Our materials laboratories press cut metal specimens into resin pucks before polishing, and they queue for presses that take one specimen at a time.
We need a benchtop hot mounting press with two stations and a resin doser.

1. Volume: 150 machines a year.
2. Mounts: 40 mm in diameter and up to 25 mm high, one in each station. Loose resin fills up to 2.3 times the pressed height.
3. Pressure: up to 29 MPa on the mount. Each station is rated for 57 kN.
4. Heat: mould at 180 °C within 10 minutes of a cold start, then cooled under pressure to 50 °C within 6 minutes.
5. Doser: one serves both stations and holds resin for at least 10 full-height mounts. Fingers must not reach its moving parts (ISO 13857).
6. Bench space: 1,000 mm wide, 600 mm deep, 700 mm high. Mass at most 90 kg.
7. Services: 230 V single phase, 16 A, at most 3.4 kW, by a lead with an IEC 60320 C19 connector; cold water at 1 to 6 bar by a washing-machine hose (G3/4); a drain hose of 13 mm bore. There is no compressed air.
8. Handling: nothing held by hand during work may exceed 55 °C. A 50 N pull on any handle must not rock a station.
9. Safety: no full-force pressing unless the station is shut. An emergency stop must be within reach from both stations.
10. Cleaning: spilt resin comes out without tools.
11. Service: mains fuses are changed from outside. One station's worn parts are changed without stripping the other.
12. Cost: a middle-priced product. Price matters, but after safety and life.
13. Maker: a builder of small laboratory machines with sheet-metal, machining, plastics and assembly shops, and the usual outside suppliers for castings, mouldings, heat treatment, finishing, electronics and fluid power.

# The design

## What the mount asks of the press

A 40 mm mount has 1,257 mm², so 29 MPa takes 36.4 kN. The rating is 57 kN. The mould's upper lugs still lack margin for that, and its lower lugs, the adapter and the bell are not yet proven. Loose resin for a 25 mm mount stands 57.5 mm high, which is 72 ml. The shut chamber is 63.6 mm high.

About 6 kg of steel heats up with each mould. From 20 to 180 °C that takes 6 × 0.48 × 160 = 460 kJ. Four 300 W cartridges deliver it in 6.4 minutes, before losses.

## Main choices

| Question | Chosen | Alternative | Why it loses |
|---|---|---|---|
| Force | oil cylinder, 63 bore | electric screw | each station needs its own motor, gear, nut and thrust bearing for 57 kN; one pump serves both cylinders |
| Bore | 63 mm: 57 kN at 183 bar | 50 mm | needs 290 bar; the power unit and the pressure valve end at 207 bar |
| Reaction | closure locked to the mould | yoke over the mould | blocks loading and dosing from above |
| Closure | quarter-turn bayonet | screw cap | several turns, and threads that fill with resin |
| Dosing | one swinging arm | carriage on a rail | a 680 mm guide open to resin dust |

## Two columns, one cabinet

The stations stand 680 mm apart. That leaves 530 mm between the towers for a bulkhead 430 mm wide, apart from its two ears, with room for hoses at its edges. Most electrics sit on the bulkhead's front, oil and water behind it. The screen lies on a 41° slope in front.

Press force runs from rod to lower ram, resin, upper ram, closure, mould, adapter and four M12 bolts back to the cylinder. The cabinet carries none of it.

A hand on the handle is another matter. The handle is 444 mm above the base plate and the cylinder's head 218 mm, so a 50 N pull asks about 100 N there. A sheet stay ties each head to the bulkhead.

## Pressing

One 0.95 l/min pump serves both cylinders. On 3,117 mm² that gives 5 mm/s, and at 183 bar it takes 0.29 kW from a 550 W motor. A check valve for each station holds pressure. One proportional valve sets it, so the stations are brought to different pressures in turn.

The rod's head slides sideways in a T-slot of the ram, so the mould bore alone guides the ram. Raised, the ram stands 1 mm above the deck for loading.

At 57 kN each M12 bolt sees 57,000 / 4 / 84.3 = 169 MPa. The mould's lower neck (52 outside, 40 bore) sees 66 MPa. The two upper lugs see about 60 MPa of shear and 113 MPa of nominal bending. The four lower lugs see 57,000 / (4 × 20 × 12) = 59 MPa of shear. Their bending, the adapter's sharp-cornered groove and the bell's claws and 5 mm wall must be worked out before release.

## A mouth meant to shed resin

The bayonet lugs stand outside the mouth, so the bore has no ledge. Their tops slope and shed resin. A steel bell turns its claws beneath them; whether dust can still jam it has to be tested. What falls past lands in a PTFE cup that lifts out by hand.

The upper ram hangs on a shoulder screw under a bronze washer, so it can stay still while the bell turns. A phenolic stem separates the handle from the hot bell.

## Heating and cooling one wall

The heaters enter the mould from below, around the mount. A stainless jacket forms a 3 mm water gap outside, sealed by two O-rings above and two below. Channels drilled in the mould would compete with the heaters for the wall. At 6 bar the jacket's 5 mm wall sees under 6 MPa away from its ports. Its inlet is at the bottom, so it drains before the next heating.

## Dosing both mouths

The pivot stands 252 mm behind the station line, 423 mm from each mouth. The arm swings by hand between detents. A 40 mm hollow pivot in an acetal bush carries it, with the motor cable inside.

The spiral gives an estimated 2 ml a turn. At 93 rpm a full charge takes about 23 s. The gearmotor gives 1.5 N m; the torque that packed resin needs is to be measured. Funnel and hopper hold about 1.0 l. An 11 mm mesh lies 137 mm above the spiral, where ISO 13857 asks 80. Two crossed ribs, milled in the nozzle, quarter the spout's 18 mm mouth into openings of 8.2 mm. These ask 25 mm, and the turning shaft lies 29 mm above the mouth; without ribs it would have to be 120.

## Interlocks

An inductive sensor sees a flag on the bell only in about the last 6° of closing. Without that signal the board holds a rising ram at about 20 bar. Hall switches bar the ram under the spout. At 20 bar a ram still pushes with about 6 kN, so an open station's ram rises only while a hard-wired button on the slope is held.

The emergency stop cuts pump, heaters and doser without software. It stands beside that button, in front of the screen, far below the doser's sweep and midway between the stations. On the deck, clear of the doser, it would be about 400 mm behind the console's nose.

## Materials and processes at 150 a year

Few shapes repay hard tooling at this volume, so sheet, bar and plate do most of the work.

| Pieces | Material | Process and what it asks |
|---|---|---|
| Mould, rams | stainless 420 | turned, milled; bought quenched and tempered, working surfaces ground |
| Adapter, bell | 42CrMo4 | milled; turned and milled; bought pre-hardened |
| Water jacket | stainless 304 | turned; plain grooves |
| Base, covers | mild steel sheet | laser-cut, powder coated; covers bent |
| Bulkhead, beam, stays | galvanised sheet | laser-cut, bent; bare zinc carries earth |
| Tower shrouds | aluminium 5052 | laser-cut, rolled, one short weld |
| Tower lids, doser body | aluminium 6061 | milled or turned, anodised |
| Console | ABS, 4 mm | vacuum-formed, routed; 3° draft |
| Cup; stem | PTFE; phenolic | turned and milled; turned |
| Funnel | PETG | printed; slopes of at least 60° |
| Hopper | acrylic | turned tube |

Cylinders, power unit, valves, heaters, sensors, gearmotor, screen and switchgear are bought.

## Leads, hoses, assembly and service

Heater leads have PTFE insulation and end in one plug per station. Mains runs mostly on the right, signals on the left. Oil hoses keep a 40 mm bend radius. The right station's water tubes fall 1 in 10 through their clamps.

Cylinders go on the base first, then stays, rams and adapters. Each mould is lowered and twisted 45° to lock. Power unit, bulkhead, console, towers, covers and doser follow; the rear panel and closures come last.

For service, the closure comes off, and three screws free the tower's lid. With the light plug and the earth nut undone, the shroud lifts off. Sensor post, heater plug, two water tubes and a lock screw then free that mould. A rear hatch opens the hydraulic bay.

## Check against the brief

| Need | Verdict |
|---|---|
| 150 a year | met: no process needs hard tooling |
| Mount 40 × 25 mm | met: 63.6 mm chamber for 57.5 mm of resin |
| 29 MPa | met for the oil: 117 bar of 207; the upper lugs' fatigue, and the lower lugs, adapter and bell, have to be worked out at 36.4 kN |
| 57 kN rating | missed: the mould's upper lugs lack margin, see below; lower lugs, adapter and bell not shown |
| 180 °C in 10 min | to be tested: about 7 min estimated |
| 50 °C in 6 min | to be tested, also at 1 bar of water: about 4 min estimated |
| 10 mounts a fill | met: 13 |
| Finger safety at the screw | met: 29 mm against 25 at the spout's ribbed mouth, 137 mm against 80 at the hopper |
| 1,000 × 600 × 700 mm | met: 888 × 546 × 627 over handles, swept spout and hopper; 936 wide with the right closure put in half a turn round; 54 mm of depth is left behind the water ports for the hoses |
| 90 kg | to be weighed: 68 kg estimated |
| 3.4 kW, 16 A | to be measured: 14.7 A × 230 V = 3.38 kW leaves under 1% for the heaters' tolerance; the control program must hold heaters back while the pump runs |
| Mains, water and drain connections | met: C20 inlet for the C19 lead, G3/4, 13 mm spigot |
| 55 °C where held | missed at the cup, which may be lifted only once it has cooled: a grip that stays below 55 °C has to be worked out and tested; to be tested at the cap, about 45 °C estimated |
| 50 N pull | to be tested on the built column |
| No full force when open | to be tested; about 6 kN remains at 20 bar, and an open station's ram rises only while a hard-wired button is held; that leaves one hand free, so a second button or a lower pressure must be settled before release |
| Emergency stop in reach | to be tested with users |
| Spill without tools | met for what lands in the cup; missed for fine dust, which can pass its 0.4 mm gap round the neck, 6.4 mm under the lugs, and the 16 mm sensor window in its wall, which needs a shield; a soft heat-proof lip must close the gap, in a hole wide enough for the lip to fold past the lugs; whether it drops dust as the cup is lifted has to be tested |
| Fuses, one-station service | met: four fuses in the rear panel's outer face; mould and lower ram come out through their own tower |
| Middle price | not costed; parts and labour are still to be priced |

Weak spots:
- At 57 kN the peak stress at the mould's upper lug roots is estimated at 570 MPa, against about 600 MPa yield. At the relief valve's 64.5 kN it scales to 645 MPa, so the roots may yield locally. A proof test must settle this. Before it, the lugs need more height and rounder roots, sized for 64.5 kN, fatigue and the lower yield at 180 °C; the bell changes with them.
- The jacket's O-rings reach about 210 °C briefly in each heating and are wearing parts. Their life, and the heat that reaches the cylinder's PU seals, have to be measured.
- The short cylinder is made to order.
- A removed closure has no rest on the machine. Its hot bell needs a heat-proof one with a rim; a place clear of the doser has to be worked out.
- Resin flow past the ribs in the spout's mouth has to be tested.

The model below doesn't have the stronger lugs and their bell, the cup's lip, window shield and cool grip, the second button or lower pressure for an open station, or the closure's rest, and I won't release it without them.

design.py (build123d, millimetres) builds the pieces and their assembly, and ends with product, the parts list, where each made piece names the folder of its shop programs. Its other words: bodies: what moves as one, the first standing still; joins: how the copies of a body hold; joints: a tree, each at 0 in the pose drawn; after: joints that move first; holds_by: the pair that keeps a setting, or hand, or load; stops: copies that meet at the end of a range; cables: drawn only; order: each copy with the way it comes from, and how far; show: about six seconds of the product at work; comes_out: pulls right out; yearly: how many are made in a year; spec: the ratings, loads, sizes and flows of such a product; drives: what moves each axis; tools: tool points with their payload. Part 1 of 4:

FILE: design.py
"""Twin-station hydraulic hot mounting press with a swinging resin doser."""
import math
from collections import namedtuple
from functools import cache

from build123d import *


UP, DOWN, RIGHT, LEFT, REAR, FRONT = (0, 0, 1), (0, 0, -1), (1, 0, 0), (-1, 0, 0), (0, 1, 0), (0, -1, 0)
SIDES = (-1, 1)
COARSE = {3: 0.5, 4: 0.7, 5: 0.8, 6: 1, 8: 1.25, 12: 1.75}
CLEAR = {3: 3.4, 4: 4.5, 5: 5.5, 6: 6.6, 8: 9, 12: 13.5}
G14, G14_PITCH, G14_DEPTH = 13.16, 1.337, 12  # ISO 228 G1/4 oil ports
CLINCH_HOLE, CLINCH_HOLE_M5, CLINCH_HOLE_M6 = 5.4, 6.4, 8.7  # M4, M5 and M6 clinch nuts
STANDOFF_HOLE, STUD_HOLE, STUD_HOLE_M6, INSERT_HOLE = 4.2, 5, 6, 5  # M3 standoff, M5 and M6 clinch studs, M4 heat-set insert
PIN_PRESS = 0.03  # dowel holes are reamed so much under size
Bore = namedtuple("Bore", "at along d depth thread pitch ream sink", defaults=(0, 0, False, 0))


def sin(degrees):
    return math.sin(math.radians(degrees))


def cos(degrees):
    return math.cos(math.radians(degrees))


def tan(degrees):
    return math.tan(math.radians(degrees))


def polar(r, angle, z=0):
    return (r * cos(angle), r * sin(angle), z)


def corners(x, y):
    return [(-x, -y), (x, -y), (x, y), (-x, y)]


def tapped(at, along, d, length, pitch=None, through=False):
    """A tapped hole: its core goes three pitches past the thread."""
    pitch = pitch or COARSE[d]
    run_on = 2.2 * pitch * through
    return Bore(at, along, round((d - pitch) * 20) / 20, length + run_on + 2 * pitch + pitch * (not through), (d, length + run_on), pitch)


def radial(r, angle, z):
    """Mouth and direction of a hole that runs toward the axis."""
    return polar(r, angle, z), polar(-1, angle)


# ---- Cabinet
FOOT_D, FOOT_H, FOOT_STUD, BASE_T = 30, 7, 14, 3
FLOOR, DECK = FOOT_H + BASE_T, 408
STATION_X, SIDE_X, BASE_FRONT, BACK = 340, 337, -102, 342
COVER_T, COVER_BEND, FRAME_T, FRAME_BEND, FLANGE, FLANGE_HOLE = 1.2, 1.5, 1.5, 1.5, 24, 14
COVER_OUT, FRAME_OUT = COVER_T + COVER_BEND, FRAME_T + FRAME_BEND
TOWER_R, TOWER_BACK, TOWER_CORNER, SHROUD_T = 75, 97, 30, 1.5
COLLAR_FRONT, COLLAR_REAR, SHROUD_EDGE, COLLAR_STEP = 200, 240, 250, 204  # inside the cabinet the shroud is cut away: two heights, two angles
LENS_W, LENS_L, LENS_Z, LENS_RIM, LENS_T = 8, 111, 309.5, 3, 3.5
LID_Z, LID_SEAM, LID_SPIGOT, LID_STEP_Y, LID_LAND, LID_GAP = 383, 393, 5, 34, 1, 0.3
LID_ROOF, LID_WALL, LID_BOSS_D, LID_BLEND, SPIGOT_INSET = 6, 5, 18, 10.5, SHROUD_T + 0.25
POST_D, POSTS = 10, [(-35, -55), (35, -55), (0, 84)]
POST_L = LID_Z - LID_SPIGOT - FLOOR
SLOPE, SLOPE_Z, NOSE_Y, KNEE_R, SKIRT = 41, 280, -185, 60, 43
CONSOLE_HALF, CONSOLE_CORNER, CONSOLE_T, CONSOLE_EDGE, CONSOLE_BACK = 343, 25, 4, 7, 175
LEAN, DRAFT = 35, 3  # the console's nose leans as the apron does
TOWER_GAP, CHEEK_DROP = 0.6, 10
NOTCH_BACK = (TOWER_BACK + TOWER_GAP) / cos(SLOPE)  # along the slope
ON_SLOPE = Plane((0, 0, SLOPE_Z), RIGHT, (0, -sin(SLOPE), cos(SLOPE)))
ON_NOSE = Plane((0, NOSE_Y, SLOPE_Z + NOSE_Y * tan(SLOPE)), RIGHT, (0, -sin(LEAN), cos(LEAN)))
CHEEK = [ON_SLOPE.from_local_coords((0, NOTCH_BACK, -CHEEK_DROP)), Vector(0, CONSOLE_BACK, DECK - SKIRT)]  # the rim of the skirt behind the towers
BLOCK = (32, 20, 12)  # bonded under the console
BLOCK_DROP = CONSOLE_T + BLOCK[2]
BLOCKS_FRONT, BLOCKS_REAR = [(s * 220, -222) for s in SIDES], [(s * 130, 141) for s in SIDES]  # the rear ones lie in line with the hatch
APRON_HALF, APRON_CORNER, APRON_INSET, APRON_LIP = 338.5, 21, 4, 28
APRON_SCREWS = [(x, -87) for x in (-220, 0, 220)]
SCREEN, SCREEN_V, SCREEN_BEZEL, DISPLAY, SCREEN_BODY = (256, 188), -24.5, 2, (214, 152), (232, 166, 28)
SCREEN_SCREWS, CLAMP_L, CLAMP_X, GLASS_ROOM, TAPE_T = corners(106, 50), 130, 124, 1, 0.6
SCREEN_FOAM, SCREEN_LIFT = 2, 1.4  # the gasket, free and clamped
COVER_HALF = 342
VENT_Y, VENT_Z, VENT_W, VENT_PITCH, VENT_LEAN = (126, 306), (31, 91), 4, 10, 33
SIDE_SCREWS_Y, REAR_SCREWS_Z, COVER_SCREW_Z = (130, 315), (40, 190, 340), 385
BULKHEAD_Y, BULKHEAD_HALF, BULKHEAD_LIP = 103, 215, 32
BULKHEAD_SCREWS = [(x, BULKHEAD_Y + FLANGE_HOLE) for x in (-160, -50, 160)]
AIR_WINDOWS = [(s * 95, z, 170, 30) for s in SIDES for z in (45, 135)] + [(-155, 222, 70, 56), (-60, 222, 70, 56), (115, 215, 100, 60), (85, 304, 150, 50)]  # x, z, width, height
AIR_SLOT, AIR_PITCH, AIR_INLETS = (116, 6), 10, [(-120, 220, 13), (65, 220, 16), (245, 225, 13)]  # under the reservoir, the pump and its motor: x, y, number of slots
BEAM_W, BEAM_SCREW_Y, BEAM_SCREW_Z, BEAM_WINDOW, BEAM_WINDOW_X = 130, 42, 392, (220, 100), 195
BEAM_TOP, BEAM_HALF = DECK - COVER_T, SIDE_X - COVER_T
REAR_TOP, REAR_LIP, REAR_LIP_HALVES = DECK - SKIRT - 0.5, 16, (270, 310)
HATCH_AT, HATCH, HATCH_RIM, HATCH_T = (0, 205), (320, 270), 16, 3  # it opens the rear bay
HATCH_SCREWS = [(s * (HATCH[0] + HATCH_RIM) / 2, z) for s in SIDES for z in (-120, 0, 120)]
FEET = [(s * x, y) for s in SIDES for x, y in ((STATION_X, -54), (STATION_X, 56), (295, 322))] + [(65, 140), (65, 300)]  # under the stations, the rear corners and the power unit
ISOLATOR_Y, ISOLATOR_Z, ISOLATOR_HOLE, ISOLATOR_NOTCH = 193, 299, 22.5, (3.2, 13)  # IEC 60947-5-1 cut-out for 22 mm, with its key notch
STOP_V, RISE_X, STOP_TRAVEL, STOP_BEZEL, STOP_BODY = -175, -90, 4, 10, 40  # emergency stop and rise button stand on the slope, in front of the screen

# ---- Station, from the cylinder up
CYLINDER_BORE, ROD_D, STROKE, CYLINDER_W, CYLINDER_H, CYLINDER_PILOT = 63, 36, 125, 90, 218, 50  # a short-body cylinder, ordered to these sizes
TIE_RODS, CYLINDER_PORTS, PISTON_Z, PISTON_H = corners(32.15, 32.15), (16, 200), 30, 26
STAY_Z, STAY_T, STAY_BEND, STAY_FLANGE, STAY_EAR = FLOOR + CYLINDER_H, 2, 2, 30, (222, 258)  # it ties the cylinder's head to an ear of the bulkhead
STAY_WING, STAY_NOTCH, STAY_BLEND, STAY_SCREWS = (62, 88), (26, 26), 10, [(x, STAY_Z + 19) for x in (231, 249)]  # its wing carries heater plug and sensor post; the rear post and the sensor's lead pass its notch
HEATER_PLUG_AT, HEATER_PLUG, HEATER_PLUG_WAY, HEATER_PLUG_SCREWS = (-38, 72), (27, 46), (22, 16), [(-17, 0), (17, 0)]  # clear of what may drip from the jacket
ADAPTER_Z = STAY_Z + STAY_T
ADAPTER_H, ADAPTER_SOLE, ADAPTER_SEAT, ADAPTER_NOTCH, LOCK_SCREW_Z, LOCK_DEPTH = 52, 14, 18, 27, 46, 2
ROD_TOP, ROD_THREAD, ROD_PITCH, ROD_HEAD_D, ROD_NECK_D = STAY_Z + 10, 20, 1.5, 28, 18
ROD_COLLAR_D, ROD_COLLAR_H, ROD_NECK_TOP, ROD_HEAD_TOP, ROD_STUD_L, ROD_FLATS, ROD_RELIEF = 32, 6, 17, 25, 24, 27, (17.6, 4)
BORE_D, RAM_PLAY, RAM_H, SLOT_PLAY = 40, 0.04, 38, 0.6
RAM_Z = ROD_TOP + ROD_COLLAR_H + 2
RAM_SLOT_TOP, RAM_SLOT_LIP = ROD_TOP + ROD_HEAD_TOP - RAM_Z, ROD_TOP + ROD_NECK_TOP - RAM_Z - 0.5
MOULD_Z, MOULD_H, MOULD_D, SPIGOT_D, NECK_D, NECK_H, LEDGE_D, LEDGE_H, BODY_TOP = ADAPTER_Z + ADAPTER_SEAT, 149, 86, 54, 52, 43, 90, 12, 115
MOULD_TOP, MOUTH_D, MOUTH_LEAD, SEAL_LEAD = MOULD_Z + MOULD_H, 56, (1.3, 5), (0.7, 2)  # lead-ins for the upper ram and for the O-rings: width and length
LUG_D, LUG_W, LUG_Z, LUG_H, LUG_ROOT, LUG_BLEND, LUG_PLAY = 68, 20, 9, 12, 3.5, 1.5, 0.2
ADAPTER_CORNER, ADAPTER_BORE, ADAPTER_GROOVE = 3, SPIGOT_D + 0.2, (LUG_D + 1, ADAPTER_SEAT + LUG_Z - 1, ADAPTER_SEAT + LUG_Z + LUG_H + LUG_PLAY)
BAYONET_D, BAYONET_W, BAYONET_H, BAYONET_EDGE, BAYONET_CORNER, BAYONET_ANGLE = 68, 39, 12, 6, 3, 135  # two lugs outside the mouth, with sloping tops that shed resin
BAYONET_Z, BAYONET_BLEND, BAYONET_BEVEL, BAYONET_PLAY, BAYONET_LIFT = MOULD_H - BAYONET_H, 2, 0.8, 1, 1.5
HEATER_D, HEATER_L, HEATER_R, HEATER_ANGLES = 12, 65, 33.5, [45 + 90 * k for k in range(4)]  # round the mount, put in from below between the lugs; drill and reamer stand out under 10 d
LEDGE_HOLE_Z, LEDGE_FLAT, EARTH_ANGLE, CUTOUT_ANGLE = NECK_H + 5, 44, 0, 180  # earth lug and cut-out sit on two flats of the ledge
PROBE_D, PROBE_L, PROBE_SLANT, PROBE_SEAT_D = 4.8, 35, 25, 12  # it slants in from the rear, so that drill and tap clear the lugs; its tip lies 4 from the bore, beside the mount
PROBE_AT, PROBE_WAY = Vector(0, 41, NECK_H + 2.5), Vector(0, -sin(PROBE_SLANT), cos(PROBE_SLANT))
JACKET_Z, JACKET_H, JACKET_D, JACKET_PLAY = MOULD_Z + NECK_H + LEDGE_H, 60, 102, 0.1
SEAL_CORD, SEAL_GROOVE_D, SEAL_GROOVE_W, SEAL_HEIGHTS = 2.5, 90, 3.3, (10, 15.5, 50.5, 56)
WATER_D, WATER_Z, JACKET_SCREW_Z = 92, (20, 46), 4.2
WATER_PORTS = [(25, WATER_Z[0] + 5), (155, WATER_Z[1] - 5)]  # angle and height: in at the bottom, where it drains too, and out at the top
ELBOW_REACH, ELBOW_DROP, WRAP_D = 13, 20, 112
RING_Z, RING_D, RING_BORE, RING_FOOT_D, RING_FOOT_BORE, RING_STEP = MOULD_Z + BODY_TOP + 1.5, 102, 98, 95, 92, (11, 15)  # a cup that hangs clear of the hot shoulder; its foot passes the sensor
RING_H, RING_FLOOR, RING_KERB, RING_NECK_PLAY, RING_WINDOW, RING_WINDOW_X = DECK - RING_Z, 2, (1.5, 6), 0.4, 16, RING_FOOT_D / 2 + 0.2  # the kerb round neck and lugs (width, height) keeps the resin in
RING_FLANGE_D, RING_FLANGE_T, RING_TAB_D, RING_TAB_ANGLE, RING_ROOT, RING_PLAY = 112, 2, 12, 270, 5.5, 1  # its flange lies flush in the lid, and a tab keeps it from turning
LID_MOUTH, FINGER_DIP = RING_D + 2 * RING_PLAY, (16, 4.5, 62)  # two dips let a finger under the flange: diameter, depth, radius

# ---- Closure
CAP_D, CAP_Z, CAP_H = 80, 413, 55
CAP_ROOF, CAP_HOLLOW_D, CAP_HOLLOW_H = 5, 70, 28
BAR_Z, TIP_D, TIP_L, GRIP_D, GRIP_NECK, GRIP_L, STEM_D = 454, 12, 42, 14, 32, 90, 32
PLUG_D, CLAW_BORE, CLAW_H, CLAW_BEVEL, PLUG_ROOF_T, PLUG_SPIGOT = 80, MOUTH_D + 0.6, 11.5, 1.5, 12.5, (23, 19)  # a bell that rests on the rim, with two claws under the lugs
PLUG_Z, RACE_D = MOULD_Z + BAYONET_Z - BAYONET_LIFT - CLAW_H, BAYONET_D + 2 * BAYONET_PLAY
PLUG_ROOF = MOULD_TOP - PLUG_Z
PLUG_TOP = PLUG_ROOF + PLUG_ROOF_T
PLUG_H, STEM_Z = PLUG_TOP + PLUG_SPIGOT[1], PLUG_Z + PLUG_TOP
STEM_H, STEM_PIN_D, STEM_PIN_L, STEM_PIN_Z = CAP_Z + CAP_H - CAP_ROOF - STEM_Z, 4, 30, 14  # the stem keeps the heat from cap and handle
STOP_D, STOP_L, STOP_Z, STOP_ANGLE = 4, 10, 17.5, BAYONET_ANGLE + 45
STOP_TIP = (BAYONET_W / 2 + 0.02) / cos(45) + 0.4 * STOP_D
CATCH_ANGLE, CATCH_Z, CATCH_BALL, CATCH_DIMPLE = BAYONET_ANGLE + 25, 5.5, 2.5, 2.4  # a ball detent holds the closure shut
SENSOR_ANGLE, SENSOR_Z, SENSOR_D, SENSOR_L, SENSOR_GAP, SENSOR_NUT = 56, 390, 12, 45, 1.2, (18, 6)  # in the tower's rear corner, with its face in the bell's heat; its nuts set the gap
FLAG_D, FLAG_L, FLAG_SEAT, FLAG_ANGLES = 14, 8, PLUG_D / 2 - 1, (SENSOR_ANGLE, SENSOR_ANGLE + 180)  # one of two flags on the bell comes before the sensor in the last 6 degrees
SENSOR_R, SENSOR_POST, SENSOR_POST_R, SENSOR_POST_L = FLAG_SEAT + FLAG_L + SENSOR_GAP, (12, 20), 70, SENSOR_Z + 10 - ADAPTER_Z  # it stands on the stay, clear of the heat
SENSOR_POST_SCREWS = [(0, s * 5.5) for s in SIDES]
BAR_D, BAR_HOLE, BAR_THREAD_L, GRIP_THREAD_L, GRIP_SEAT, GRIP_PLAIN = 8, 8.2, 26, 22, 38, 26  # tip and grip clamp the cap between them and hide all of the bar
BAR_ENDS = (-GRIP_SEAT - GRIP_PLAIN - GRIP_THREAD_L + 2, GRIP_SEAT + GRIP_THREAD_L - 2)
WASHER_D, WASHER_T, INSULATOR_T, UPPER_RAM_H, UPPER_RAM_LAND, SHOULDER_D, SHOULDER_L, PLUG_POCKET_D, CLOSURE_LIFT = 32, 2, 3, 44, 18, 10, 20, 17, 130
END_PLAY = 0.4  # the upper ram hangs free on its ISO 7379 shoulder screw
UPPER_RAM_Z = MOULD_TOP - END_PLAY - WASHER_T - INSULATOR_T - UPPER_RAM_H

# ---- Doser: x runs along its tube
DOSER_Y, DOSER_D, DOSER_SEAM, DOSER_TOP, HOPPER_H, HOPPER_WALL, HOPPER_LID_H = 252, 140, 426, 516, 105, 4, 6
PARK, STATION_ANGLE, ASIDE = 35.5, math.degrees(math.atan2(STATION_X, DOSER_Y)), 90  # left of the front; swung aside, the tube leaves the console free to lift
TUBE_Z, TUBE_D, TUBE_BORE, TUBE_START, TUBE_END = 446, 24, 18, 5, 398
HEAD_X, HEAD_D, HEAD_Z, HEAD_H, NOZZLE_H = 412, 56, 431, 33, 18
CHUTE_X, NOZZLE_SCREW_Y, END_BUSH = round(math.hypot(STATION_X, DOSER_Y) - HEAD_X, 1), 20, (10, 5)  # the chute stands over the middle of each mould
FLAP_T, FLAP_SQUEEZE, FLAP_SLITS, FLAP_SLIT = 1, 0.2, 6, 0.6  # it shuts the tube while the screw stands
SPOUT_RIB, SPOUT_CORNER = (1.5, 3), 1.5  # two crossed ribs (width, height) quarter the spout's mouth: ISO 13857 asks 25 behind such openings, and the shaft lies 29 above
PIVOT_D, PIVOT_BORE, BUSH_D, BOSS_D, BOSS_H, PEDESTAL_FLOOR, BUSH_FLANGE = 40, 24, 48, 60, 20, 6, 3
BUSH_FLANGE_D, BUSH_PLAY, BUSH_PRESS, PIVOT_WASHER = 88, 0.25, 0.08, 1
PEDESTAL_SCREWS, DETENT_R, SWING_STOP_R, SWING_PIN_D, SWING_SLOT_DEPTH = [polar(50, a)[:2] for a in (30, 150, 270)], 50, 36, 8, 3.5
TABLE_Z, TABLE_T, TABLE_D, TABLE_RIM, SLEEVE_BORE = DECK + PEDESTAL_FLOOR + BUSH_FLANGE, 6, 132, 16, 128
PIVOT_L, CLIP_T, CLIP_GROOVE_D = BOSS_H + PEDESTAL_FLOOR + BUSH_FLANGE + PIVOT_WASHER, 1.75, 37.5  # DIN 471 for a 40 shaft
SLEEVE_Z = DOSER_SEAM + 0.5
MOTOR_X, MOTOR_SCREW_Y, THROAT_X, THROAT, TUBE_SCREW_X, TUBE_FLAT = -6, 27.5, 23, (30, 16), 47.5, (10, 11.5)  # the flat's width and height
FEED_END, FEED_HALF, FEED_TOP, FEED_BELLY, FEED_HEEL, FEED_SCREWS = 53, 32, 20, -16, 24, [(42, -22), (42, 22)]  # the feed block, from the screw's axis
FEED_SOLE, FEED_RECESS = TABLE_Z + TABLE_T - TUBE_Z, (3.3, 5)  # the recess: how far round the throat, how deep
MOTOR_D, MOTOR_L, MAGNET, MAGNET_R, SPOUT_SENSOR = 45, 51, (6, 3), 54, (TABLE_Z - DECK - 1, 17)  # a magnet in the turntable, and a sensor under it at each station (thread and body)
SPOUT_SENSORS = [polar(MAGNET_R, 270 + s * STATION_ANGLE)[:2] for s in SIDES]
FUNNEL_SLOPE, FUNNEL_WALL, FUNNEL_WEB = 60, 2, 3  # its flattest side, from level
FUNNEL_LIP, FUNNEL_SPIGOT, FUNNEL_COLLAR, FUNNEL_PLAY, FUNNEL_SCREW_Z, SET_SCREW_L = 8, 11, 5, 0.6, DOSER_TOP - 6, 8
GUARD_T, GUARD_MESH, GUARD_WEB, GUARD_CELLS = 4, 11, 3, 9  # a fixed grid on the funnel: ISO 13857 asks 80 behind such a mesh, and the screw lies 137 below
SHAFT_D, HUB_BORE, HUB_D, HUB_L, KEY_W, KEY_DEPTH, SHAFT_START, LIP_SEAL = 8, 8.03, 15, 16, 2, 1.1, 7, (24, 5, -3)  # key to DIN 6885
SHAFT_END = HEAD_X + CHUTE_X + TUBE_BORE / 2 + END_BUSH[1] + 0.5
SPIRAL_WIRE, SPIRAL_PITCH, SPIRAL_TURNS, SPIRAL_START = 4, 16, 23, 16

# ---- Rear bay: hydraulics and cooling
UNIT_X, UNIT_Y, MOUNT_H, UNIT_AXIS, UNIT_TOP, UNIT_MOUNTS = 65, 225, 15, 75, 135, corners(95, 76)
MANIFOLD, VALVE_Y, MANIFOLD_SCREWS, MANIFOLD_SINK = (100, 110, 42), 26, [(-36, 0), (36, 0)], (14, 8.6)
MANIFOLD_Z = FLOOR + MOUNT_H + UNIT_TOP
VALVE_SCREWS = [(-21.5, -15.5), (19, -16.25), (19, 16.25), (-21.5, 15.5)]  # ISO 4401 size 03, from the middle of P and T
VALVE_PORTS, PORT_D = {"P": (0, -10.4), "T": (0, 10.4), "A": (-8.8, 0), "B": (8.7, 0)}, 6  # seen from above: A, T, B, P clockwise
GALLERY_X, GALLERY_Z, GALLERY_D, FEED_Y, SERVICE_Z, TRANSDUCER_X = 8, 14, 8, 12, 30, -33
CHECK_H, VALVE_SEAT_H, COIL_X, COIL_TOP, FITTING_L, TRANSDUCER_L = 40, 42, 72, 78, 30, 46
CARTRIDGE_AT, CARTRIDGE_THREAD, CARTRIDGE_H, FILLER_AT, HOSE_BEND = (-25, 80, 70), (19.05, 25.4 / 16, 12), 68, (-165, 15), 40  # the pressure valve: 3/4-16 UNF, in the unit's cavity of size 08
WATER_AT, WATER_BLOCK, WATER_EARS, WATER_LINE_Z, WATER_LINES, WATER_NUT_L = (-230, 298), (90, 48, 44), [(-53, 0), (53, 0)], 26, (-30, -10, 10, 30), 14
TAP, DRAIN, WATER_REACH = (-22, WATER_LINE_Z, 26.44), (22, 18, 13), 60  # x, z, diameter: ISO 228 G3/4 for a washing-machine hose, and a spigot for 13 mm hose
WATER_VALVE_X, WATER_VALVE_H, WATER_VALVE_SCREWS = 15, 58, [(0, -17.5), (0, 17.5)]
FAN_X, FAN_Z, FAN_W, FAN_T, FAN_SCREWS = -245, 275, 120, 25, corners(52.5, 52.5)
INLET_X, INLET_Z, INLET_BODY, INLET_SCREW_X = 250, 235, (32, 25), 24  # IEC 60320 C20
BREAKER_Z, BREAKER, BREAKER_NOSE, BREAKER_SCREWS = 310, (38, 64, 50), 36, corners(9.6, 26.2)  # above the inlet
FUSES, FUSE_D, FUSE_FLAT, FUSE_L = [(INLET_X + 25 * k - 37.5, 195) for k in range(4)], 12, 5.3, 34  # under the inlet, changed from outside: supply, pump and both heaters
HOSE_D, HOSE_CLAMP, HOSE_PITCH, HOSE_PLATE = 8, (30, 36, 27), 20, 3  # DIN 3015-3, group 1
OIL_ROW, WATER_ROW = ((-190, 0, 190), 135, 0.08), ((-130, 0, 190), 81, 0.1)  # clamps behind the bulkhead: their x, the height at x = 0, the rise to the right
HOSE_STUDS = [(x, z + rise * x, rise) for places, z, rise in (OIL_ROW, WATER_ROW) for x in places]
EDGE_GUARD, EDGE_GUARD_BACK, EDGE_GUARD_Z = (9.5, 6.5, 200), 2, 20  # on both edges of the bulkhead, up to its ears

# ---- Front bay: electrics on the bulkhead
RAIL_Z, RAIL_L, RAIL_W, RAIL_H, RAIL_SCREWS_X = 90, 390, 35, 7.5, (-95, 140)  # IEC 60715 TS 35 x 7.5
SUPPLY_X, TERMINALS_X, PUMP_CONTACTOR_X, MASTER_X, MAINS_X = -150, -20, 50, 105, 165
SUPPLY, TERMINALS, CONTACTOR = (63, 125, 113), (48, 52, 44), (45, 77, 86)
SINK_X, SINK_Z, SINK, SINK_SOLE, SINK_LEG, SINK_FINS, SINK_FIN = 115, 215, (130, 80, 28), 6, 10, 9, 2
RELAY_X, RELAY, RELAY_SCREW = 27, (45, 58, 26), 23.8
BOARD_X, BOARD_Z, BOARD, BOARD_LIFT = -108, 222, (200, 110, 1.6), 12 - FRAME_T
BOARD_SCREWS = [(x, y) for x in (-95, 7, 95) for y in (-38, 38)]
UPPER_SOCKETS = ["fan", "left water", "right water", "left spout", "doser", "right spout", "left pressure", "right pressure", "pressure valve", "left up", "right up", "right down", "left down"]
LOWER_SOCKETS = ["stop", "left probe", "left closure", "left light", "supply", "screen", "right light", "right closure", "right probe", "pump contactor", "master contactor", "left relay", "right relay"]
SOCKET_PITCH, SOCKET_ROW, SOCKET_H = 14, 48, 7
SOCKETS = {name: ((k - 6) * SOCKET_PITCH, y) for row, y in ((UPPER_SOCKETS, SOCKET_ROW), (LOWER_SOCKETS, -SOCKET_ROW)) for k, name in enumerate(row)} | {"rise": (-77, -30)}
WINDOW, WINDOW_Z = (190, 20), 304
LIGHT_PLUG, LIGHT_PLUG_REACH, LIGHT_PLUG_Z, LIGHT_PLUG_TURN = (10, 8, 28), 13.5, 346, 25  # clipped to each tower's inner front post, just under the lid

# ---- Earthing: a stud in each metal cover, and a bar behind the bulkhead
EARTH_BASE, EARTH_APRON, EARTH_SIDE = (255, 150), (183, -87), (290, 373)  # x and y; y and z
EARTH_BULKHEAD, EARTH_SHROUD, EARTH_COVER, EARTH_REAR = (185, 305), (-16, 365), (100, 385), (205, 335)  # x and z
EARTH_BAR_AT, EARTH_BAR, EARTH_BAR_SCREWS = (120, 262), (96, 10, 9), [(-42, 0), (42, 0)]

# ---- Turned sections: (radius, height, chamfer); a negative chamfer is a blend of that radius
ROD_HEAD = [(0, -ROD_STUD_L), (ROD_THREAD / 2, -ROD_STUD_L, 1.2), (ROD_THREAD / 2, -ROD_RELIEF[1]), (ROD_RELIEF[0] / 2, -ROD_RELIEF[1]), (ROD_RELIEF[0] / 2, 0),
            (ROD_COLLAR_D / 2, 0, 0.5), (ROD_COLLAR_D / 2, ROD_COLLAR_H, 0.5), (ROD_NECK_D / 2, ROD_COLLAR_H),
            (ROD_NECK_D / 2, ROD_NECK_TOP), (ROD_HEAD_D / 2, ROD_NECK_TOP), (ROD_HEAD_D / 2, ROD_HEAD_TOP, 1), (0, ROD_HEAD_TOP)]
RAM_R = (BORE_D - RAM_PLAY) / 2
LOWER_RAM = [(0, 0), (RAM_R, 0, 1), (RAM_R, RAM_H, 0.3), (0, RAM_H)]
UPPER_RAM = [(0, 0), (RAM_R, 0, 1), (RAM_R, UPPER_RAM_LAND), (WASHER_D / 2, UPPER_RAM_LAND + 4), (WASHER_D / 2, UPPER_RAM_H, 0.5), (0, UPPER_RAM_H)]
NECK_ROOTS = [(NECK_D / 2, LUG_Z + LUG_H, -LUG_BLEND), (NECK_D / 2, NECK_H, -1)]
MOUTH_ROOTS, LUG_BEVEL = [(MOUTH_D / 2, z, -BAYONET_BLEND) for z in (BODY_TOP, BAYONET_Z)], (BAYONET_D / 2, BAYONET_Z, BAYONET_BEVEL)
MOULD = [(BORE_D / 2, 0, 1), (SPIGOT_D / 2, 0, 1), (SPIGOT_D / 2, LUG_Z), (LUG_D / 2, LUG_Z, 0.5), (LUG_D / 2, LUG_Z + LUG_H), *NECK_ROOTS, (LEDGE_D / 2, NECK_H), (LEDGE_D / 2, NECK_H + LEDGE_H),
         (MOULD_D / 2, NECK_H + LEDGE_H), (MOULD_D / 2, BODY_TOP - SEAL_LEAD[1]), (MOULD_D / 2 - SEAL_LEAD[0], BODY_TOP), *MOUTH_ROOTS, LUG_BEVEL, (BAYONET_D / 2, BAYONET_Z + BAYONET_EDGE),
         (MOUTH_D / 2 - 1, MOULD_H), (BORE_D / 2 + MOUTH_LEAD[0], MOULD_H), (BORE_D / 2, MOULD_H - MOUTH_LEAD[1])]
RING = [(MOUTH_D / 2, 0), (RING_FOOT_D / 2, 0, 0.5), (RING_FOOT_D / 2, RING_STEP[0]), (RING_D / 2, RING_STEP[1]), (RING_D / 2, RING_H - RING_FLANGE_T), (RING_FLANGE_D / 2, RING_H - RING_FLANGE_T),
        (RING_FLANGE_D / 2, RING_H), (RING_BORE / 2, RING_H, 1), (RING_BORE / 2, RING_STEP[1] + RING_FLOOR), (RING_FOOT_BORE / 2, RING_STEP[0] + RING_FLOOR), (RING_FOOT_BORE / 2, RING_KERB[1]), (MOUTH_D / 2, RING_KERB[1])]
JACKET = [((MOULD_D + JACKET_PLAY) / 2, 0, 0.8), (JACKET_D / 2, 0, 0.5), (JACKET_D / 2, JACKET_H, 0.5), ((MOULD_D + JACKET_PLAY) / 2, JACKET_H, 0.5)]
JACKET_GROOVES = [(SEAL_GROOVE_D, z - SEAL_GROOVE_W / 2, z + SEAL_GROOVE_W / 2) for z in SEAL_HEIGHTS] + [(WATER_D, *WATER_Z)]
PLUG_WEB, PLUG_BORE = PLUG_ROOF + SHOULDER_L - WASHER_T - INSULATOR_T - END_PLAY, SHOULDER_D + 0.2
RACE_ROOTS, CLAW_EDGE, SPIGOT_ROOT = [(RACE_D / 2, z, -BAYONET_BLEND) for z in (PLUG_ROOF, CLAW_H)], (CLAW_BORE / 2, CLAW_H, CLAW_BEVEL), (PLUG_SPIGOT[0] / 2, PLUG_TOP, -BAYONET_BLEND)
PLUG = [(CLAW_BORE / 2, 0, 1), (PLUG_D / 2, 0, 0.5), (PLUG_D / 2, PLUG_TOP, 1.5), SPIGOT_ROOT, (PLUG_SPIGOT[0] / 2, PLUG_H, 0.5), (PLUG_POCKET_D / 2, PLUG_H), (PLUG_POCKET_D / 2, PLUG_WEB),
        (PLUG_BORE / 2, PLUG_WEB), (PLUG_BORE / 2, PLUG_ROOF), *RACE_ROOTS, CLAW_EDGE]
FLAG = [(CLEAR[5] / 2, 0), (FLAG_D / 2, 0), (FLAG_D / 2, FLAG_L, 0.5), (CLEAR[5] / 2, FLAG_L, (11.2 - CLEAR[5]) / 2)]
STEM_SOCKET = (PLUG_SPIGOT[0] + 0.1, PLUG_SPIGOT[1] + 1)
STEM = [(STEM_SOCKET[0] / 2, 0, BAYONET_BLEND), (STEM_D / 2 - 0.05, 0), (STEM_D / 2 - 0.05, STEM_H, 1), (0, STEM_H), (0, STEM_SOCKET[1]), (STEM_SOCKET[0] / 2, STEM_SOCKET[1])]
THRUST_WASHER = [(PLUG_BORE / 2, 0), (WASHER_D / 2, 0), (WASHER_D / 2, WASHER_T), (PLUG_BORE / 2, WASHER_T)]
CAP = [(CAP_HOLLOW_D / 2, 0, 0.5), (CAP_D / 2, 0, 0.5), (CAP_D / 2, CAP_H, 1), (0, CAP_H), (0, CAP_H - CAP_ROOF), (STEM_D / 2, CAP_H - CAP_ROOF),
       (STEM_D / 2, CAP_HOLLOW_H, 1), (CAP_HOLLOW_D / 2, CAP_HOLLOW_H)]
BAR = [(0, BAR_ENDS[0]), *((BAR_D / 2, end, 1) for end in BAR_ENDS), (0, BAR_ENDS[1])]
TIP = [(0, 0), (TIP_D / 2, 0, 0.3), (TIP_D / 2, TIP_L, 1.5), (0, TIP_L)]
GRIP = [(0, 0), (TIP_D / 2, 0, 0.3), (TIP_D / 2, GRIP_NECK), (GRIP_D / 2, GRIP_NECK + 1), (GRIP_D / 2, GRIP_L, 2), (0, GRIP_L)]
PEDESTAL_H = DOSER_SEAM - DECK
PEDESTAL = [(BUSH_D / 2, -BOSS_H, 0.5), (BOSS_D / 2, -BOSS_H, 1), (BOSS_D / 2, 0), (DOSER_D / 2, 0, 0.5), (DOSER_D / 2, PEDESTAL_H, 0.5), (TABLE_D / 2 + 0.5, PEDESTAL_H, 0.5), (TABLE_D / 2 + 0.5, PEDESTAL_FLOOR), (BUSH_D / 2, PEDESTAL_FLOOR, 1)]
BUSH_RADII, BUSH_L = ((PIVOT_D + BUSH_PLAY) / 2, (BUSH_D + BUSH_PRESS) / 2, BUSH_FLANGE_D / 2), BOSS_H + PEDESTAL_FLOOR - 0.5
BUSH = [(BUSH_RADII[0], -BUSH_L, 0.5), (BUSH_RADII[1], -BUSH_L, 1), (BUSH_RADII[1], 0), (BUSH_RADII[2], 0), (BUSH_RADII[2], BUSH_FLANGE, 0.5), (BUSH_RADII[0], BUSH_FLANGE, 1)]
CLIP_GROOVE = (CLIP_GROOVE_D, -PIVOT_L - 0.15 - 1.85, -PIVOT_L - 0.15)
TURNTABLE = [(PIVOT_BORE / 2, -PIVOT_L - 6, 1), (PIVOT_D / 2, -PIVOT_L - 6, 1), (PIVOT_D / 2, 0), (TABLE_D / 2 - 0.05, 0, 0.5), (TABLE_D / 2 - 0.05, TABLE_RIM, 0.5), (TABLE_D / 2 - 3, TABLE_RIM), (TABLE_D / 2 - 3, TABLE_T), (PIVOT_BORE / 2, TABLE_T, 1)]
SLEEVE_H, SLEEVE_STEP = DOSER_TOP - SLEEVE_Z, TABLE_Z + TABLE_RIM - SLEEVE_Z
SLEEVE = [(TABLE_D / 2, 0, 0.5), (DOSER_D / 2, 0, 0.5), (DOSER_D / 2, SLEEVE_H, 0.5), (SLEEVE_BORE / 2, SLEEVE_H, 0.5), (SLEEVE_BORE / 2, SLEEVE_STEP), (TABLE_D / 2, SLEEVE_STEP)]
HOPPER_BORE = DOSER_D - 2 * HOPPER_WALL
FUNNEL_D = HOPPER_BORE - 0.4
FUNNEL_TOP = FEED_TOP + math.ceil((THROAT_X - THROAT[0] / 2 + FUNNEL_D / 2 - FUNNEL_WALL) * tan(FUNNEL_SLOPE))
HOPPER = [(HOPPER_BORE / 2, 0, 1), (DOSER_D / 2, 0, 0.5), (DOSER_D / 2, HOPPER_H, 0.5), (HOPPER_BORE / 2, HOPPER_H, 0.5)]
HOPPER_LID = [(0, 0), (HOPPER_BORE / 2 - 4, 0), (HOPPER_BORE / 2 - 4, -4), (HOPPER_BORE / 2 - 0.2, -4, 1), (HOPPER_BORE / 2 - 0.2, 0), (DOSER_D / 2, 0, 0.5), (DOSER_D / 2, HOPPER_LID_H, 1.5), (0, HOPPER_LID_H)]
HEAD = [(0, 0), (HEAD_D / 2, 0, 0.5), (HEAD_D / 2, HEAD_H, 1), (0, HEAD_H)]
NOZZLE = [(0, 0), (HEAD_D / 2, 0, 0.5), (HEAD_D / 2, NOZZLE_H, 0.5), (0, NOZZLE_H)]
HUB = [(HUB_BORE / 2, 0, 0.5), (HUB_D / 2, 0, 1), (HUB_D / 2, HUB_L, 0.5), (HUB_BORE / 2, HUB_L)]

# ---- Drilled, tapped and reamed holes
CYLINDER_SCREWS, POST_SCREWS = ([(s * STATION_X + x, y) for s in SIDES for x, y in places] for places in (TIE_RODS, POSTS))
SIDE_SCREWS = [(s * (SIDE_X - FLANGE_HOLE), y) for s in SIDES for y in SIDE_SCREWS_Y]
COOLING_SCREWS = [(WATER_AT[0] + x, WATER_AT[1] + y) for x, y in WATER_EARS]
MOUNT_PLACES = [(UNIT_X + x, UNIT_Y + y) for x, y in UNIT_MOUNTS]
BASE_HOLES = [(CLEAR[8], CYLINDER_SCREWS + FEET), (CLEAR[5], POST_SCREWS), (CLEAR[4], APRON_SCREWS), (CLINCH_HOLE, BULKHEAD_SCREWS + SIDE_SCREWS + COOLING_SCREWS),
              (CLINCH_HOLE_M6, MOUNT_PLACES), (STUD_HOLE, [EARTH_BASE])]
POST_HOLES = [tapped((0, 0, 0), UP, 5, 13), tapped((0, 0, POST_L), DOWN, 5, 13)]
LID_HOLES = [Bore((x, y, DECK - LID_Z), DOWN, CLEAR[5], 32, sink=11.2) for x, y in POSTS[2:]] + [Bore((x, y, LID_SEAM - LID_Z), DOWN, CLEAR[5], 17) for x, y in POSTS[:2]]
TOP_PLATE_HOLES = [Bore((x, y, DECK - LID_SEAM), DOWN, CLEAR[5], 17, sink=11.2) for x, y in POSTS[:2]]
BLOCK_HOLES = [Bore((0, 0, 0), UP, INSERT_HOLE, 8.5)]
ADAPTER_BOLT_HOLES = [Bore((x, y, ADAPTER_SOLE), DOWN, CLEAR[12], ADAPTER_SOLE + 1) for x, y in TIE_RODS]
ADAPTER_SIDE_HOLES = [tapped((0, -CYLINDER_W / 2, LOCK_SCREW_Z), REAR, 6, (CYLINDER_W - ADAPTER_BORE) / 2, through=True)]
HEATER_HOLES = [Bore(polar(HEATER_R, a, NECK_H), UP, HEATER_D, HEATER_L + 1, ream=True) for a in HEATER_ANGLES]
PROBE_SEAT, PROBE_HOLE = Bore(tuple(PROBE_AT - PROBE_WAY * 5), tuple(PROBE_WAY), PROBE_SEAT_D, 5), tapped(tuple(PROBE_AT), tuple(PROBE_WAY), 6, 9)._replace(depth=PROBE_L + 0.5)
LEDGE_HOLES = [*(tapped(*radial(LEDGE_D / 2, a, LEDGE_HOLE_Z), 4, (LEDGE_D - HEATER_D) / 2 - HEATER_R, through=True) for a in HEATER_ANGLES),
               tapped(*radial(LEDGE_FLAT, EARTH_ANGLE, LEDGE_HOLE_Z), 5, 9), tapped(*radial(LEDGE_FLAT, CUTOUT_ANGLE, LEDGE_HOLE_Z), 4, 8)]
MOULD_SIDE_HOLES = [Bore(*radial(NECK_D / 2, 270, LOCK_SCREW_Z - ADAPTER_SEAT), CLEAR[6], LOCK_DEPTH),
                    *(Bore(*radial(MOUTH_D / 2, CATCH_ANGLE + a, PLUG_Z + CATCH_Z - MOULD_Z), 1, 0.8, sink=CATCH_DIMPLE) for a in (0, 180))]
SENSOR_POST_HOLES = [Bore((-SENSOR_POST[0] / 2, 0, SENSOR_Z - ADAPTER_Z), RIGHT, SENSOR_D + 0.2, SENSOR_POST[0] + 1), *(tapped((x, y, 0), UP, 4, 12) for x, y in SENSOR_POST_SCREWS)]
FLAG_SEATS = [Bore(*radial(PLUG_D / 2, a, SENSOR_Z - PLUG_Z), FLAG_D + 0.5, PLUG_D / 2 - FLAG_SEAT) for a in FLAG_ANGLES]
FLAG_TAPS = [tapped(*radial(FLAG_SEAT, a, SENSOR_Z - PLUG_Z), 5, FLAG_SEAT - RACE_D / 2, through=True) for a in FLAG_ANGLES]
JACKET_HOLES = [tapped(*radial(JACKET_D / 2, a, z), 10, 5, 1, through=True) for a, z in WATER_PORTS] + [tapped(*radial(JACKET_D / 2, 270, JACKET_SCREW_Z), 4, 8, through=True)]
UPPER_RAM_HOLES = [tapped((0, 0, UPPER_RAM_H), DOWN, 8, 15)]
PLUG_HOLES = [Bore(*radial(PLUG_SPIGOT[0] / 2, 90, PLUG_TOP + STEM_PIN_Z), STEM_PIN_D - PIN_PRESS, PLUG_SPIGOT[0] + 2, ream=True),
              Bore(*radial(PLUG_D / 2, STOP_ANGLE, STOP_Z), STOP_D - PIN_PRESS, (PLUG_D - RACE_D) / 2 + 2, ream=True), tapped(*radial(PLUG_D / 2, CATCH_ANGLE, CATCH_Z), 4, (PLUG_D - CLAW_BORE) / 2, through=True)]
STEM_HOLES = [Bore(*radial(STEM_D / 2, 90, STEM_PIN_Z), STEM_PIN_D, STEM_D + 2), Bore(*radial(STEM_D / 2, 0, BAR_Z - STEM_Z), BAR_HOLE, STEM_D + 2)]
CAP_HOLES = [Bore(*radial(CAP_D / 2, a, BAR_Z - CAP_Z), d, depth) for a in (0, 180) for d, depth in ((TIP_D + 0.3, CAP_D / 2 - GRIP_SEAT), (BAR_HOLE, (CAP_D - STEM_D) / 2 + 2))]
TIP_HOLES = [tapped((0, 0, 0), UP, BAR_D, GRIP_THREAD_L)]
GRIP_HOLES = [Bore((0, 0, 0), UP, CLEAR[BAR_D], GRIP_PLAIN), tapped((0, 0, 0), UP, BAR_D, GRIP_PLAIN + GRIP_THREAD_L)]
PEDESTAL_HOLES = [*(Bore((x, y, PEDESTAL_FLOOR), DOWN, CLEAR[5], PEDESTAL_FLOOR + 1, sink=11.2) for x, y in PEDESTAL_SCREWS), tapped((0, DETENT_R, PEDESTAL_FLOOR), DOWN, 6, PEDESTAL_FLOOR, through=True),
                  Bore((0, SWING_STOP_R, PEDESTAL_FLOOR), DOWN, SWING_PIN_D - PIN_PRESS, PEDESTAL_FLOOR + 1, ream=True), *(tapped((x, y, PEDESTAL_FLOOR), DOWN, 5, PEDESTAL_FLOOR, 0.5, through=True) for x, y in SPOUT_SENSORS)]
BUSH_HOLES = [Bore((0, SWING_STOP_R, BUSH_FLANGE), DOWN, SWING_PIN_D + 0.3, BUSH_FLANGE + 1)]  # the stop pin keys the bush
TURNTABLE_HOLES = [Bore((x, y, 0), UP, CLEAR[4], TABLE_T + 1, sink=9) for x, y in FEED_SCREWS]
MAGNET_SEAT = Bore((MAGNET_R, 0, 0), UP, MAGNET[0] + 0.1, MAGNET[1])
FEED_TAPS = {"sole": [tapped((x, y, FEED_SOLE), UP, 4, 8) for x, y in FEED_SCREWS], "motor": [tapped((MOTOR_X, s * MOTOR_SCREW_Y, 0), RIGHT, 4, 9) for s in SIDES],
             "top": [tapped((TUBE_SCREW_X, 0, FEED_TOP), DOWN, 5, FEED_TOP - TUBE_D / 2, through=True)]}
SEAL_SEAT, HUB_WAY, TUBE_SOCKET = (Bore((MOTOR_X, 0, 0), RIGHT, LIP_SEAL[0], sum(LIP_SEAL[1:]) - MOTOR_X), Bore((MOTOR_X, 0, 0), RIGHT, HUB_D + 1, TUBE_START - MOTOR_X + 1),
                                   Bore((FEED_END, 0, 0), LEFT, TUBE_D + 0.1, FEED_END - TUBE_START))
DETENTS, DETENT_D = [polar(DETENT_R, 180 + a)[:2] for a in (-STATION_ANGLE, PARK, STATION_ANGLE, ASIDE)], 3
SLEEVE_HOLES = [Bore(*radial(DOSER_D / 2, 0, TUBE_Z - SLEEVE_Z), TUBE_D + 0.5, 10), *(tapped(*radial(DOSER_D / 2, a, FUNNEL_SCREW_Z - SLEEVE_Z), 5, (DOSER_D - SLEEVE_BORE) / 2, through=True) for a in (0, 180))]
HEAD_MOUTH = (-HEAD_D / 2, 0, TUBE_Z - HEAD_Z)
HEAD_SOCKET, HEAD_CHUTE_END = TUBE_END + FLAP_T - FLAP_SQUEEZE - HEAD_X + HEAD_D / 2, HEAD_D / 2 + CHUTE_X + TUBE_BORE / 2
HEAD_STEPS = [(TUBE_D + 0.1, HEAD_SOCKET), (TUBE_BORE, HEAD_D / 2 + CHUTE_X), (END_BUSH[0], HEAD_CHUTE_END + END_BUSH[1] + 0.7)]
HEAD_UNDER_HOLES = [Bore((CHUTE_X, 0, 0), UP, TUBE_BORE, TUBE_Z - HEAD_Z + TUBE_BORE / 2), *(tapped((0, s * NOZZLE_SCREW_Y, 0), UP, 4, 10) for s in SIDES)]
NOZZLE_HOLES = [Bore((CHUTE_X, 0, SPOUT_RIB[1]), UP, TUBE_BORE, NOZZLE_H), *(Bore((0, s * NOZZLE_SCREW_Y, 0), UP, CLEAR[4], NOZZLE_H + 1, sink=9) for s in SIDES)]
SINK_SCREWS = corners((SINK[0] - SINK_LEG) / 2, 28)[::2]
SINK_HOLES = [*(tapped((x, y, 0), UP, 4, 10) for x, y in SINK_SCREWS), *(tapped((s * RELAY_X, t * RELAY_SCREW, SINK[2]), DOWN, 4, SINK_SOLE, through=True) for s in SIDES for t in SIDES)]

def manifold_holes():
    """P and T slant down into their galleries; A and B leave by the ends, and each A feeds a transducer."""
    (x, y, top), holes = (MANIFOLD[0] / 2, MANIFOLD[1] / 2, MANIFOLD[2]), {"top": [], "bottom": [], "sides": []}
    for s in SIDES:
        holes["top"] += [tapped((u, s * VALVE_Y + v, top), DOWN, 5, 10) for u, v in VALVE_SCREWS]
        holes["top"] += [Bore((VALVE_PORTS[p][0], s * VALVE_Y, top), DOWN, PORT_D, top - SERVICE_Z + 1) for p in "AB"]
        holes["bottom"] += [Bore((s * GALLERY_X, s * FEED_Y, 0), UP, PORT_D, GALLERY_Z)]
        holes["sides"] += [Bore((s * GALLERY_X, -s * y, GALLERY_Z), (0, s, 0), GALLERY_D, y + VALVE_Y + VALVE_PORTS["P"][1] + 4), tapped((s * GALLERY_X, -s * y, GALLERY_Z), (0, s, 0), 10, 9, 1)]
        holes["sides"] += [tapped((TRANSDUCER_X, s * y, SERVICE_Z), (0, -s, 0), G14, G14_DEPTH, G14_PITCH), Bore((TRANSDUCER_X, s * y, SERVICE_Z), (0, -s, 0), 4, y - VALVE_Y)]
        for t, port, gallery in ((-1, "A", "T"), (1, "B", "P")):
            mouth, slant = (t * x, s * VALVE_Y, SERVICE_Z), Vector(t * GALLERY_X, 0, GALLERY_Z - top)
            holes["sides"] += [tapped(mouth, (-t, 0, 0), G14, G14_DEPTH, G14_PITCH), Bore(mouth, (-t, 0, 0), PORT_D, x - abs(VALVE_PORTS[port][0]) + 4)]
            holes["sides"] += [Bore((0, s * VALVE_Y + VALVE_PORTS[gallery][1], top), tuple(slant.normalized()), PORT_D, slant.length)]
    holes["top"] += [Bore((u, v, top), DOWN, CLEAR[8], top + 1) for u, v in MANIFOLD_SCREWS]
    return holes


MANIFOLD_HOLES, FEED_SEAL = manifold_holes(), (8, 2, 12, 1.5)  # O-ring bore and cord, its seat's diameter and depth


# ---- Features that the pieces share
def chamfered(points):
    """The outline with each corner that has a third number cut off by it."""
    out = []
    for k, p in enumerate(points):
        here = Vector(p[:2])
        ends = [here + (Vector(q[:2]) - here).normalized() * abs(p[2]) for q in (points[k - 1], points[(k + 1) % len(points)])] if len(p) > 2 else [here]
        out += [(round(e.X, 4), round(e.Y, 4)) for e in ends]
    return out


def section(points, plane=Plane.XZ):
    blends = [p for p in points if len(p) > 2 and p[2] < 0]
    with BuildSketch(plane) as sketch:
        with BuildLine():
            Polyline(*chamfered([p[:2] if p in blends else p for p in points]), close=True)
        make_face()
        for *corner, size in blends:
            fillet(sketch.vertices().sort_by_distance(corner)[0], -size)
    return sketch.sketch


def folded(points, t, r, plane):
    """The section of a bent sheet: one face runs through the points, and the metal lies to its left."""
    line = [Vector(p) for p in points]
    ways = [(b - a).normalized() for a, b in zip(line, line[1:])]
    lefts = [Vector(-w.Y, w.X) for w in (ways[0], *ways, ways[-1])]
    other = [p + (a + b) * t / (1 + a.dot(b)) for p, a, b in zip(line, lefts, lefts[1:])]
    with BuildSketch(plane) as sketch:
        with BuildLine():
            Polyline(*line, *other[::-1], close=True)
        make_face()
        for k in range(1, len(line) - 1):
            turns_left = ways[k - 1].cross(ways[k]).Z > 0
            for point, radius in ((line[k], r + t * turns_left), (other[k], r + t * (not turns_left))):
                fillet(sketch.vertices().sort_by_distance(point)[0], radius)
    return sketch.sketch


def rod(d, at, along, length, mode=Mode.ADD):
    add(Solid.make_cylinder(d / 2, length, Plane(at, z_dir=along)), mode=mode)


def brick(x, y, z, mode=Mode.ADD):
    add(Solid.make_box(x[1] - x[0], y[1] - y[0], z[1] - z[0], Plane((x[0], y[0], z[0]))), mode=mode)


def hexagon(across, z, height, mode=Mode.ADD):
    with BuildSketch(Plane.XY.offset(z)) as sketch:
        RegularPolygon(across / 2, 6, major_radius=False)
    extrude(sketch.sketch, height, mode=mode)


def drill(holes):
    cores, threads, sinks = [], [], []
    for hole in holes:
        plane, lead = Plane(hole.at, z_dir=hole.along), 1 if abs(hole.along[2]) < 0.99 else 0
        cores.append(Solid.make_cylinder(hole.d / 2, hole.depth + lead, plane.offset(-lead)))
        if hole.thread:
            threads.append(Solid.make_cylinder(hole.thread[0] / 2, hole.thread[1] + lead, plane.offset(-lead)))
        if hole.sink:
            sinks.append(Solid.make_cone(hole.sink / 2, 0, hole.sink / 2, plane))
    for cutters in filter(None, (threads, cores, sinks)):
        add(cutters, mode=Mode.SUBTRACT)


def pierce(d, points, along, t):
    add([Solid.make_cylinder(d / 2, t + 1, Plane(point, z_dir=along).offset(-0.5)) for point in points], mode=Mode.SUBTRACT)


def turned(profile, holes=()):
    with BuildPart() as part:
        revolve(section(profile), Axis.Z)
        drill(holes)
    return part.part


# ---- Cabinet and skin
def tower_outline(grow=0):
    with BuildSketch() as sketch:
        with BuildLine():
            r = TOWER_R + grow
            FilletPolyline((r, 0), (r, TOWER_BACK + grow), (-r, TOWER_BACK + grow), (-r, 0), radius=TOWER_CORNER + grow)
            ThreePointArc((-r, 0), (0, -r), (r, 0))
        make_face()
    return sketch.sketch


def sector(start, end, z=0):
    return section([(0, 0), *(polar(200, a)[:2] for a in (start, (start + end) / 2, end))], Plane.XY.offset(z))


def shroud_tabs(play=0):
    """Two tabs stand in slots of the base."""
    with BuildSketch() as sketch:
        add(sector(SHROUD_EDGE + 2 - play, SHROUD_EDGE + 13 + play))
        Circle(TOWER_R + play, mode=Mode.INTERSECT)
        Circle(TOWER_R - SHROUD_T - 4 * play, mode=Mode.SUBTRACT)
        with Locations((-16, TOWER_BACK - SHROUD_T / 2 - 1.5 * play)):
            Rectangle(16 + 2 * play, SHROUD_T + 5 * play)
    return sketch.sketch


def windows(openings):
    with BuildSketch() as sketch:
        for x, y, width, height in openings:
            with Locations((x, y)):
                RectangleRounded(width, height, 10)
    return sketch.sketch


def make_base_plate():
    with BuildPart() as part:
        with BuildSketch() as plan:
            with Locations((0, BASE_FRONT)):
                Rectangle(2 * SIDE_X, BACK + COVER_T - BASE_FRONT, align=(Align.CENTER, Align.MIN))
            fillet(plan.vertices().group_by(Axis.Y)[0], APRON_CORNER)
            with Locations(*[(s * STATION_X, 0) for s in SIDES]):
                add(tower_outline())
            slots = Pos(STATION_X, 0) * shroud_tabs(0.3)
            add([slots, slots.mirror(Plane.YZ)], mode=Mode.SUBTRACT)
            for d, places in BASE_HOLES:
                with Locations(*places):
                    Circle(d / 2, mode=Mode.SUBTRACT)
            for x, y, count in AIR_INLETS:
                with Locations((x, y)), GridLocations(AIR_PITCH, 0, count, 1):
                    SlotOverall(*AIR_SLOT, rotation=90, mode=Mode.SUBTRACT)
        extrude(amount=BASE_T)
    return part.part


@cache
def make_shroud_right():
    with BuildPart() as part:
        with BuildSketch(Plane.XY.offset(FLOOR)):
            add(tower_outline())
            add(tower_outline(-SHROUD_T), mode=Mode.SUBTRACT)
            with Locations((-34, TOWER_BACK)):
                Rectangle(0.4, 10, mode=Mode.SUBTRACT)  # welded seam
        extrude(amount=LID_Z - FLOOR)
        extrude(Pos(0, 0, FOOT_H) * shroud_tabs(), BASE_T, UP)
        extrude(sector(180, SHROUD_EDGE), COLLAR_FRONT, UP, mode=Mode.SUBTRACT)
        extrude(sector(170, COLLAR_STEP), COLLAR_REAR, UP, mode=Mode.SUBTRACT)
        brick((-100, -27), (0, 120), (0, COLLAR_REAR), Mode.SUBTRACT)
        with BuildSketch(Plane.XZ):
            with Locations((0, LENS_Z)):
                SlotOverall(LENS_L + 0.5, LENS_W + 0.5, rotation=90)
        extrude(amount=TOWER_R + 1, mode=Mode.SUBTRACT)
        pierce(STUD_HOLE, [(EARTH_SHROUD[0], TOWER_BACK, EARTH_SHROUD[1])], FRONT, SHROUD_T)
    return part.part


def make_shroud_left():
    with BuildPart() as part:
        add(mirror(make_shroud_right(), Plane.YZ, mode=Mode.PRIVATE))
    return part.part


def lens_outline(rim=0):
    with BuildSketch() as sketch:
        SlotOverall(LENS_L + 2 * rim, LENS_W + 2 * rim)
    return sketch.sketch


def make_light_lens():
    with BuildPart() as part:
        extrude(lens_outline(LENS_RIM), LENS_T / 2)
        extrude(lens_outline(), LENS_T)
    return part.part


def lid_bay():
    """Room for the insulating ring, the closure sensor and the leads; a boss stays at each post."""
    with BuildSketch() as sketch:
        add(tower_outline(-LID_WALL))
        with Locations(*POSTS):
            Circle(LID_BOSS_D / 2, mode=Mode.SUBTRACT)
        offset(amount=-LID_BLEND)
        offset(amount=LID_BLEND)
    return sketch.sketch


def ring_flange(play=0, angle=RING_TAB_ANGLE):
    with BuildSketch() as sketch:
        Circle(RING_FLANGE_D / 2)
        with Locations(polar(RING_FLANGE_D / 2, angle)):
            Circle(RING_TAB_D / 2)
        offset(amount=RING_ROOT)
        offset(amount=play - RING_ROOT)
    return sketch.sketch


def finger_dips():
    with BuildSketch() as sketch:
        with Locations(*[(s * FINGER_DIP[2], 0) for s in SIDES]):
            Circle(FINGER_DIP[0] / 2)
    return sketch.sketch


def ring_seat(top):
    """The mouth that the insulating ring drops through, and the seat of its flange."""
    rod(LID_MOUTH, (0, 0, top), DOWN, LID_ROOF, Mode.SUBTRACT)
    extrude(Pos(0, 0, top) * ring_flange(RING_PLAY), RING_FLANGE_T, DOWN, mode=Mode.SUBTRACT)


def lid_joint(gap=0):
    """The part of the lid that the top plate takes: its rear edge rises at 45 degrees."""
    low, high = LID_SEAM - LID_Z, DECK - LID_Z
    y0, y1 = LID_STEP_Y - gap, LID_STEP_Y - gap + high - low - LID_LAND
    return section([(-2 * TOWER_R, low), (y0, low), (y1, high - LID_LAND), (y1, high + 1), (-2 * TOWER_R, high + 1)], Plane.YZ)


def make_tower_lid():
    with BuildPart() as part:
        extrude(tower_outline(), DECK - LID_Z)
        chamfer(part.edges().group_by(Axis.Z)[-1], 0.5)
        extrude(tower_outline(-SPIGOT_INSET), -LID_SPIGOT)
        chamfer(part.edges().group_by(Axis.Z)[0], 0.5)
        extrude(lid_joint(), TOWER_R + 1, both=True, mode=Mode.SUBTRACT)
        extrude(Pos(0, 0, -LID_SPIGOT) * lid_bay(), LID_SPIGOT + DECK - LID_ROOF - LID_Z, UP, mode=Mode.SUBTRACT)
        ring_seat(DECK - LID_Z)
        drill(LID_HOLES)
    return part.part


def make_top_plate():
    height = DECK - LID_SEAM
    with BuildPart() as part:
        extrude(tower_outline(), height)
        chamfer(part.edges().group_by(Axis.Z)[-1], 0.5)
        extrude(Pos(0, 0, LID_Z - LID_SEAM) * lid_joint(LID_GAP), TOWER_R + 1, both=True, mode=Mode.INTERSECT)
        extrude(lid_bay(), height - LID_ROOF, UP, mode=Mode.SUBTRACT)
        ring_seat(height)
        extrude(Pos(0, 0, height) * finger_dips(), FINGER_DIP[1], DOWN, mode=Mode.SUBTRACT)
        drill(TOP_PLATE_HOLES)
    return part.part


def make_lid_post():
    with BuildPart() as part:
        rod(POST_D, (0, 0, 0), UP, POST_L)
        drill(POST_HOLES)
    return part.part


def under_slope(y, drop=0):
    return SLOPE_Z + y * tan(SLOPE) - drop / cos(SLOPE)


def knee_y(drop=0):
    return (DECK - drop - under_slope(0, drop)) / tan(SLOPE)


def console_profile(drop):
    """All that lies that far under the slope and the deck."""
    with BuildSketch(Plane.YZ) as sketch:
        Polygon((-300, under_slope(-300, drop)), (-300, -200), (400, -200), (400, DECK - drop), (knee_y(drop), DECK - drop), align=None)
        fillet(sketch.vertices().sort_by_distance((knee_y(drop), DECK - drop))[0], KNEE_R - drop)
    return sketch.sketch
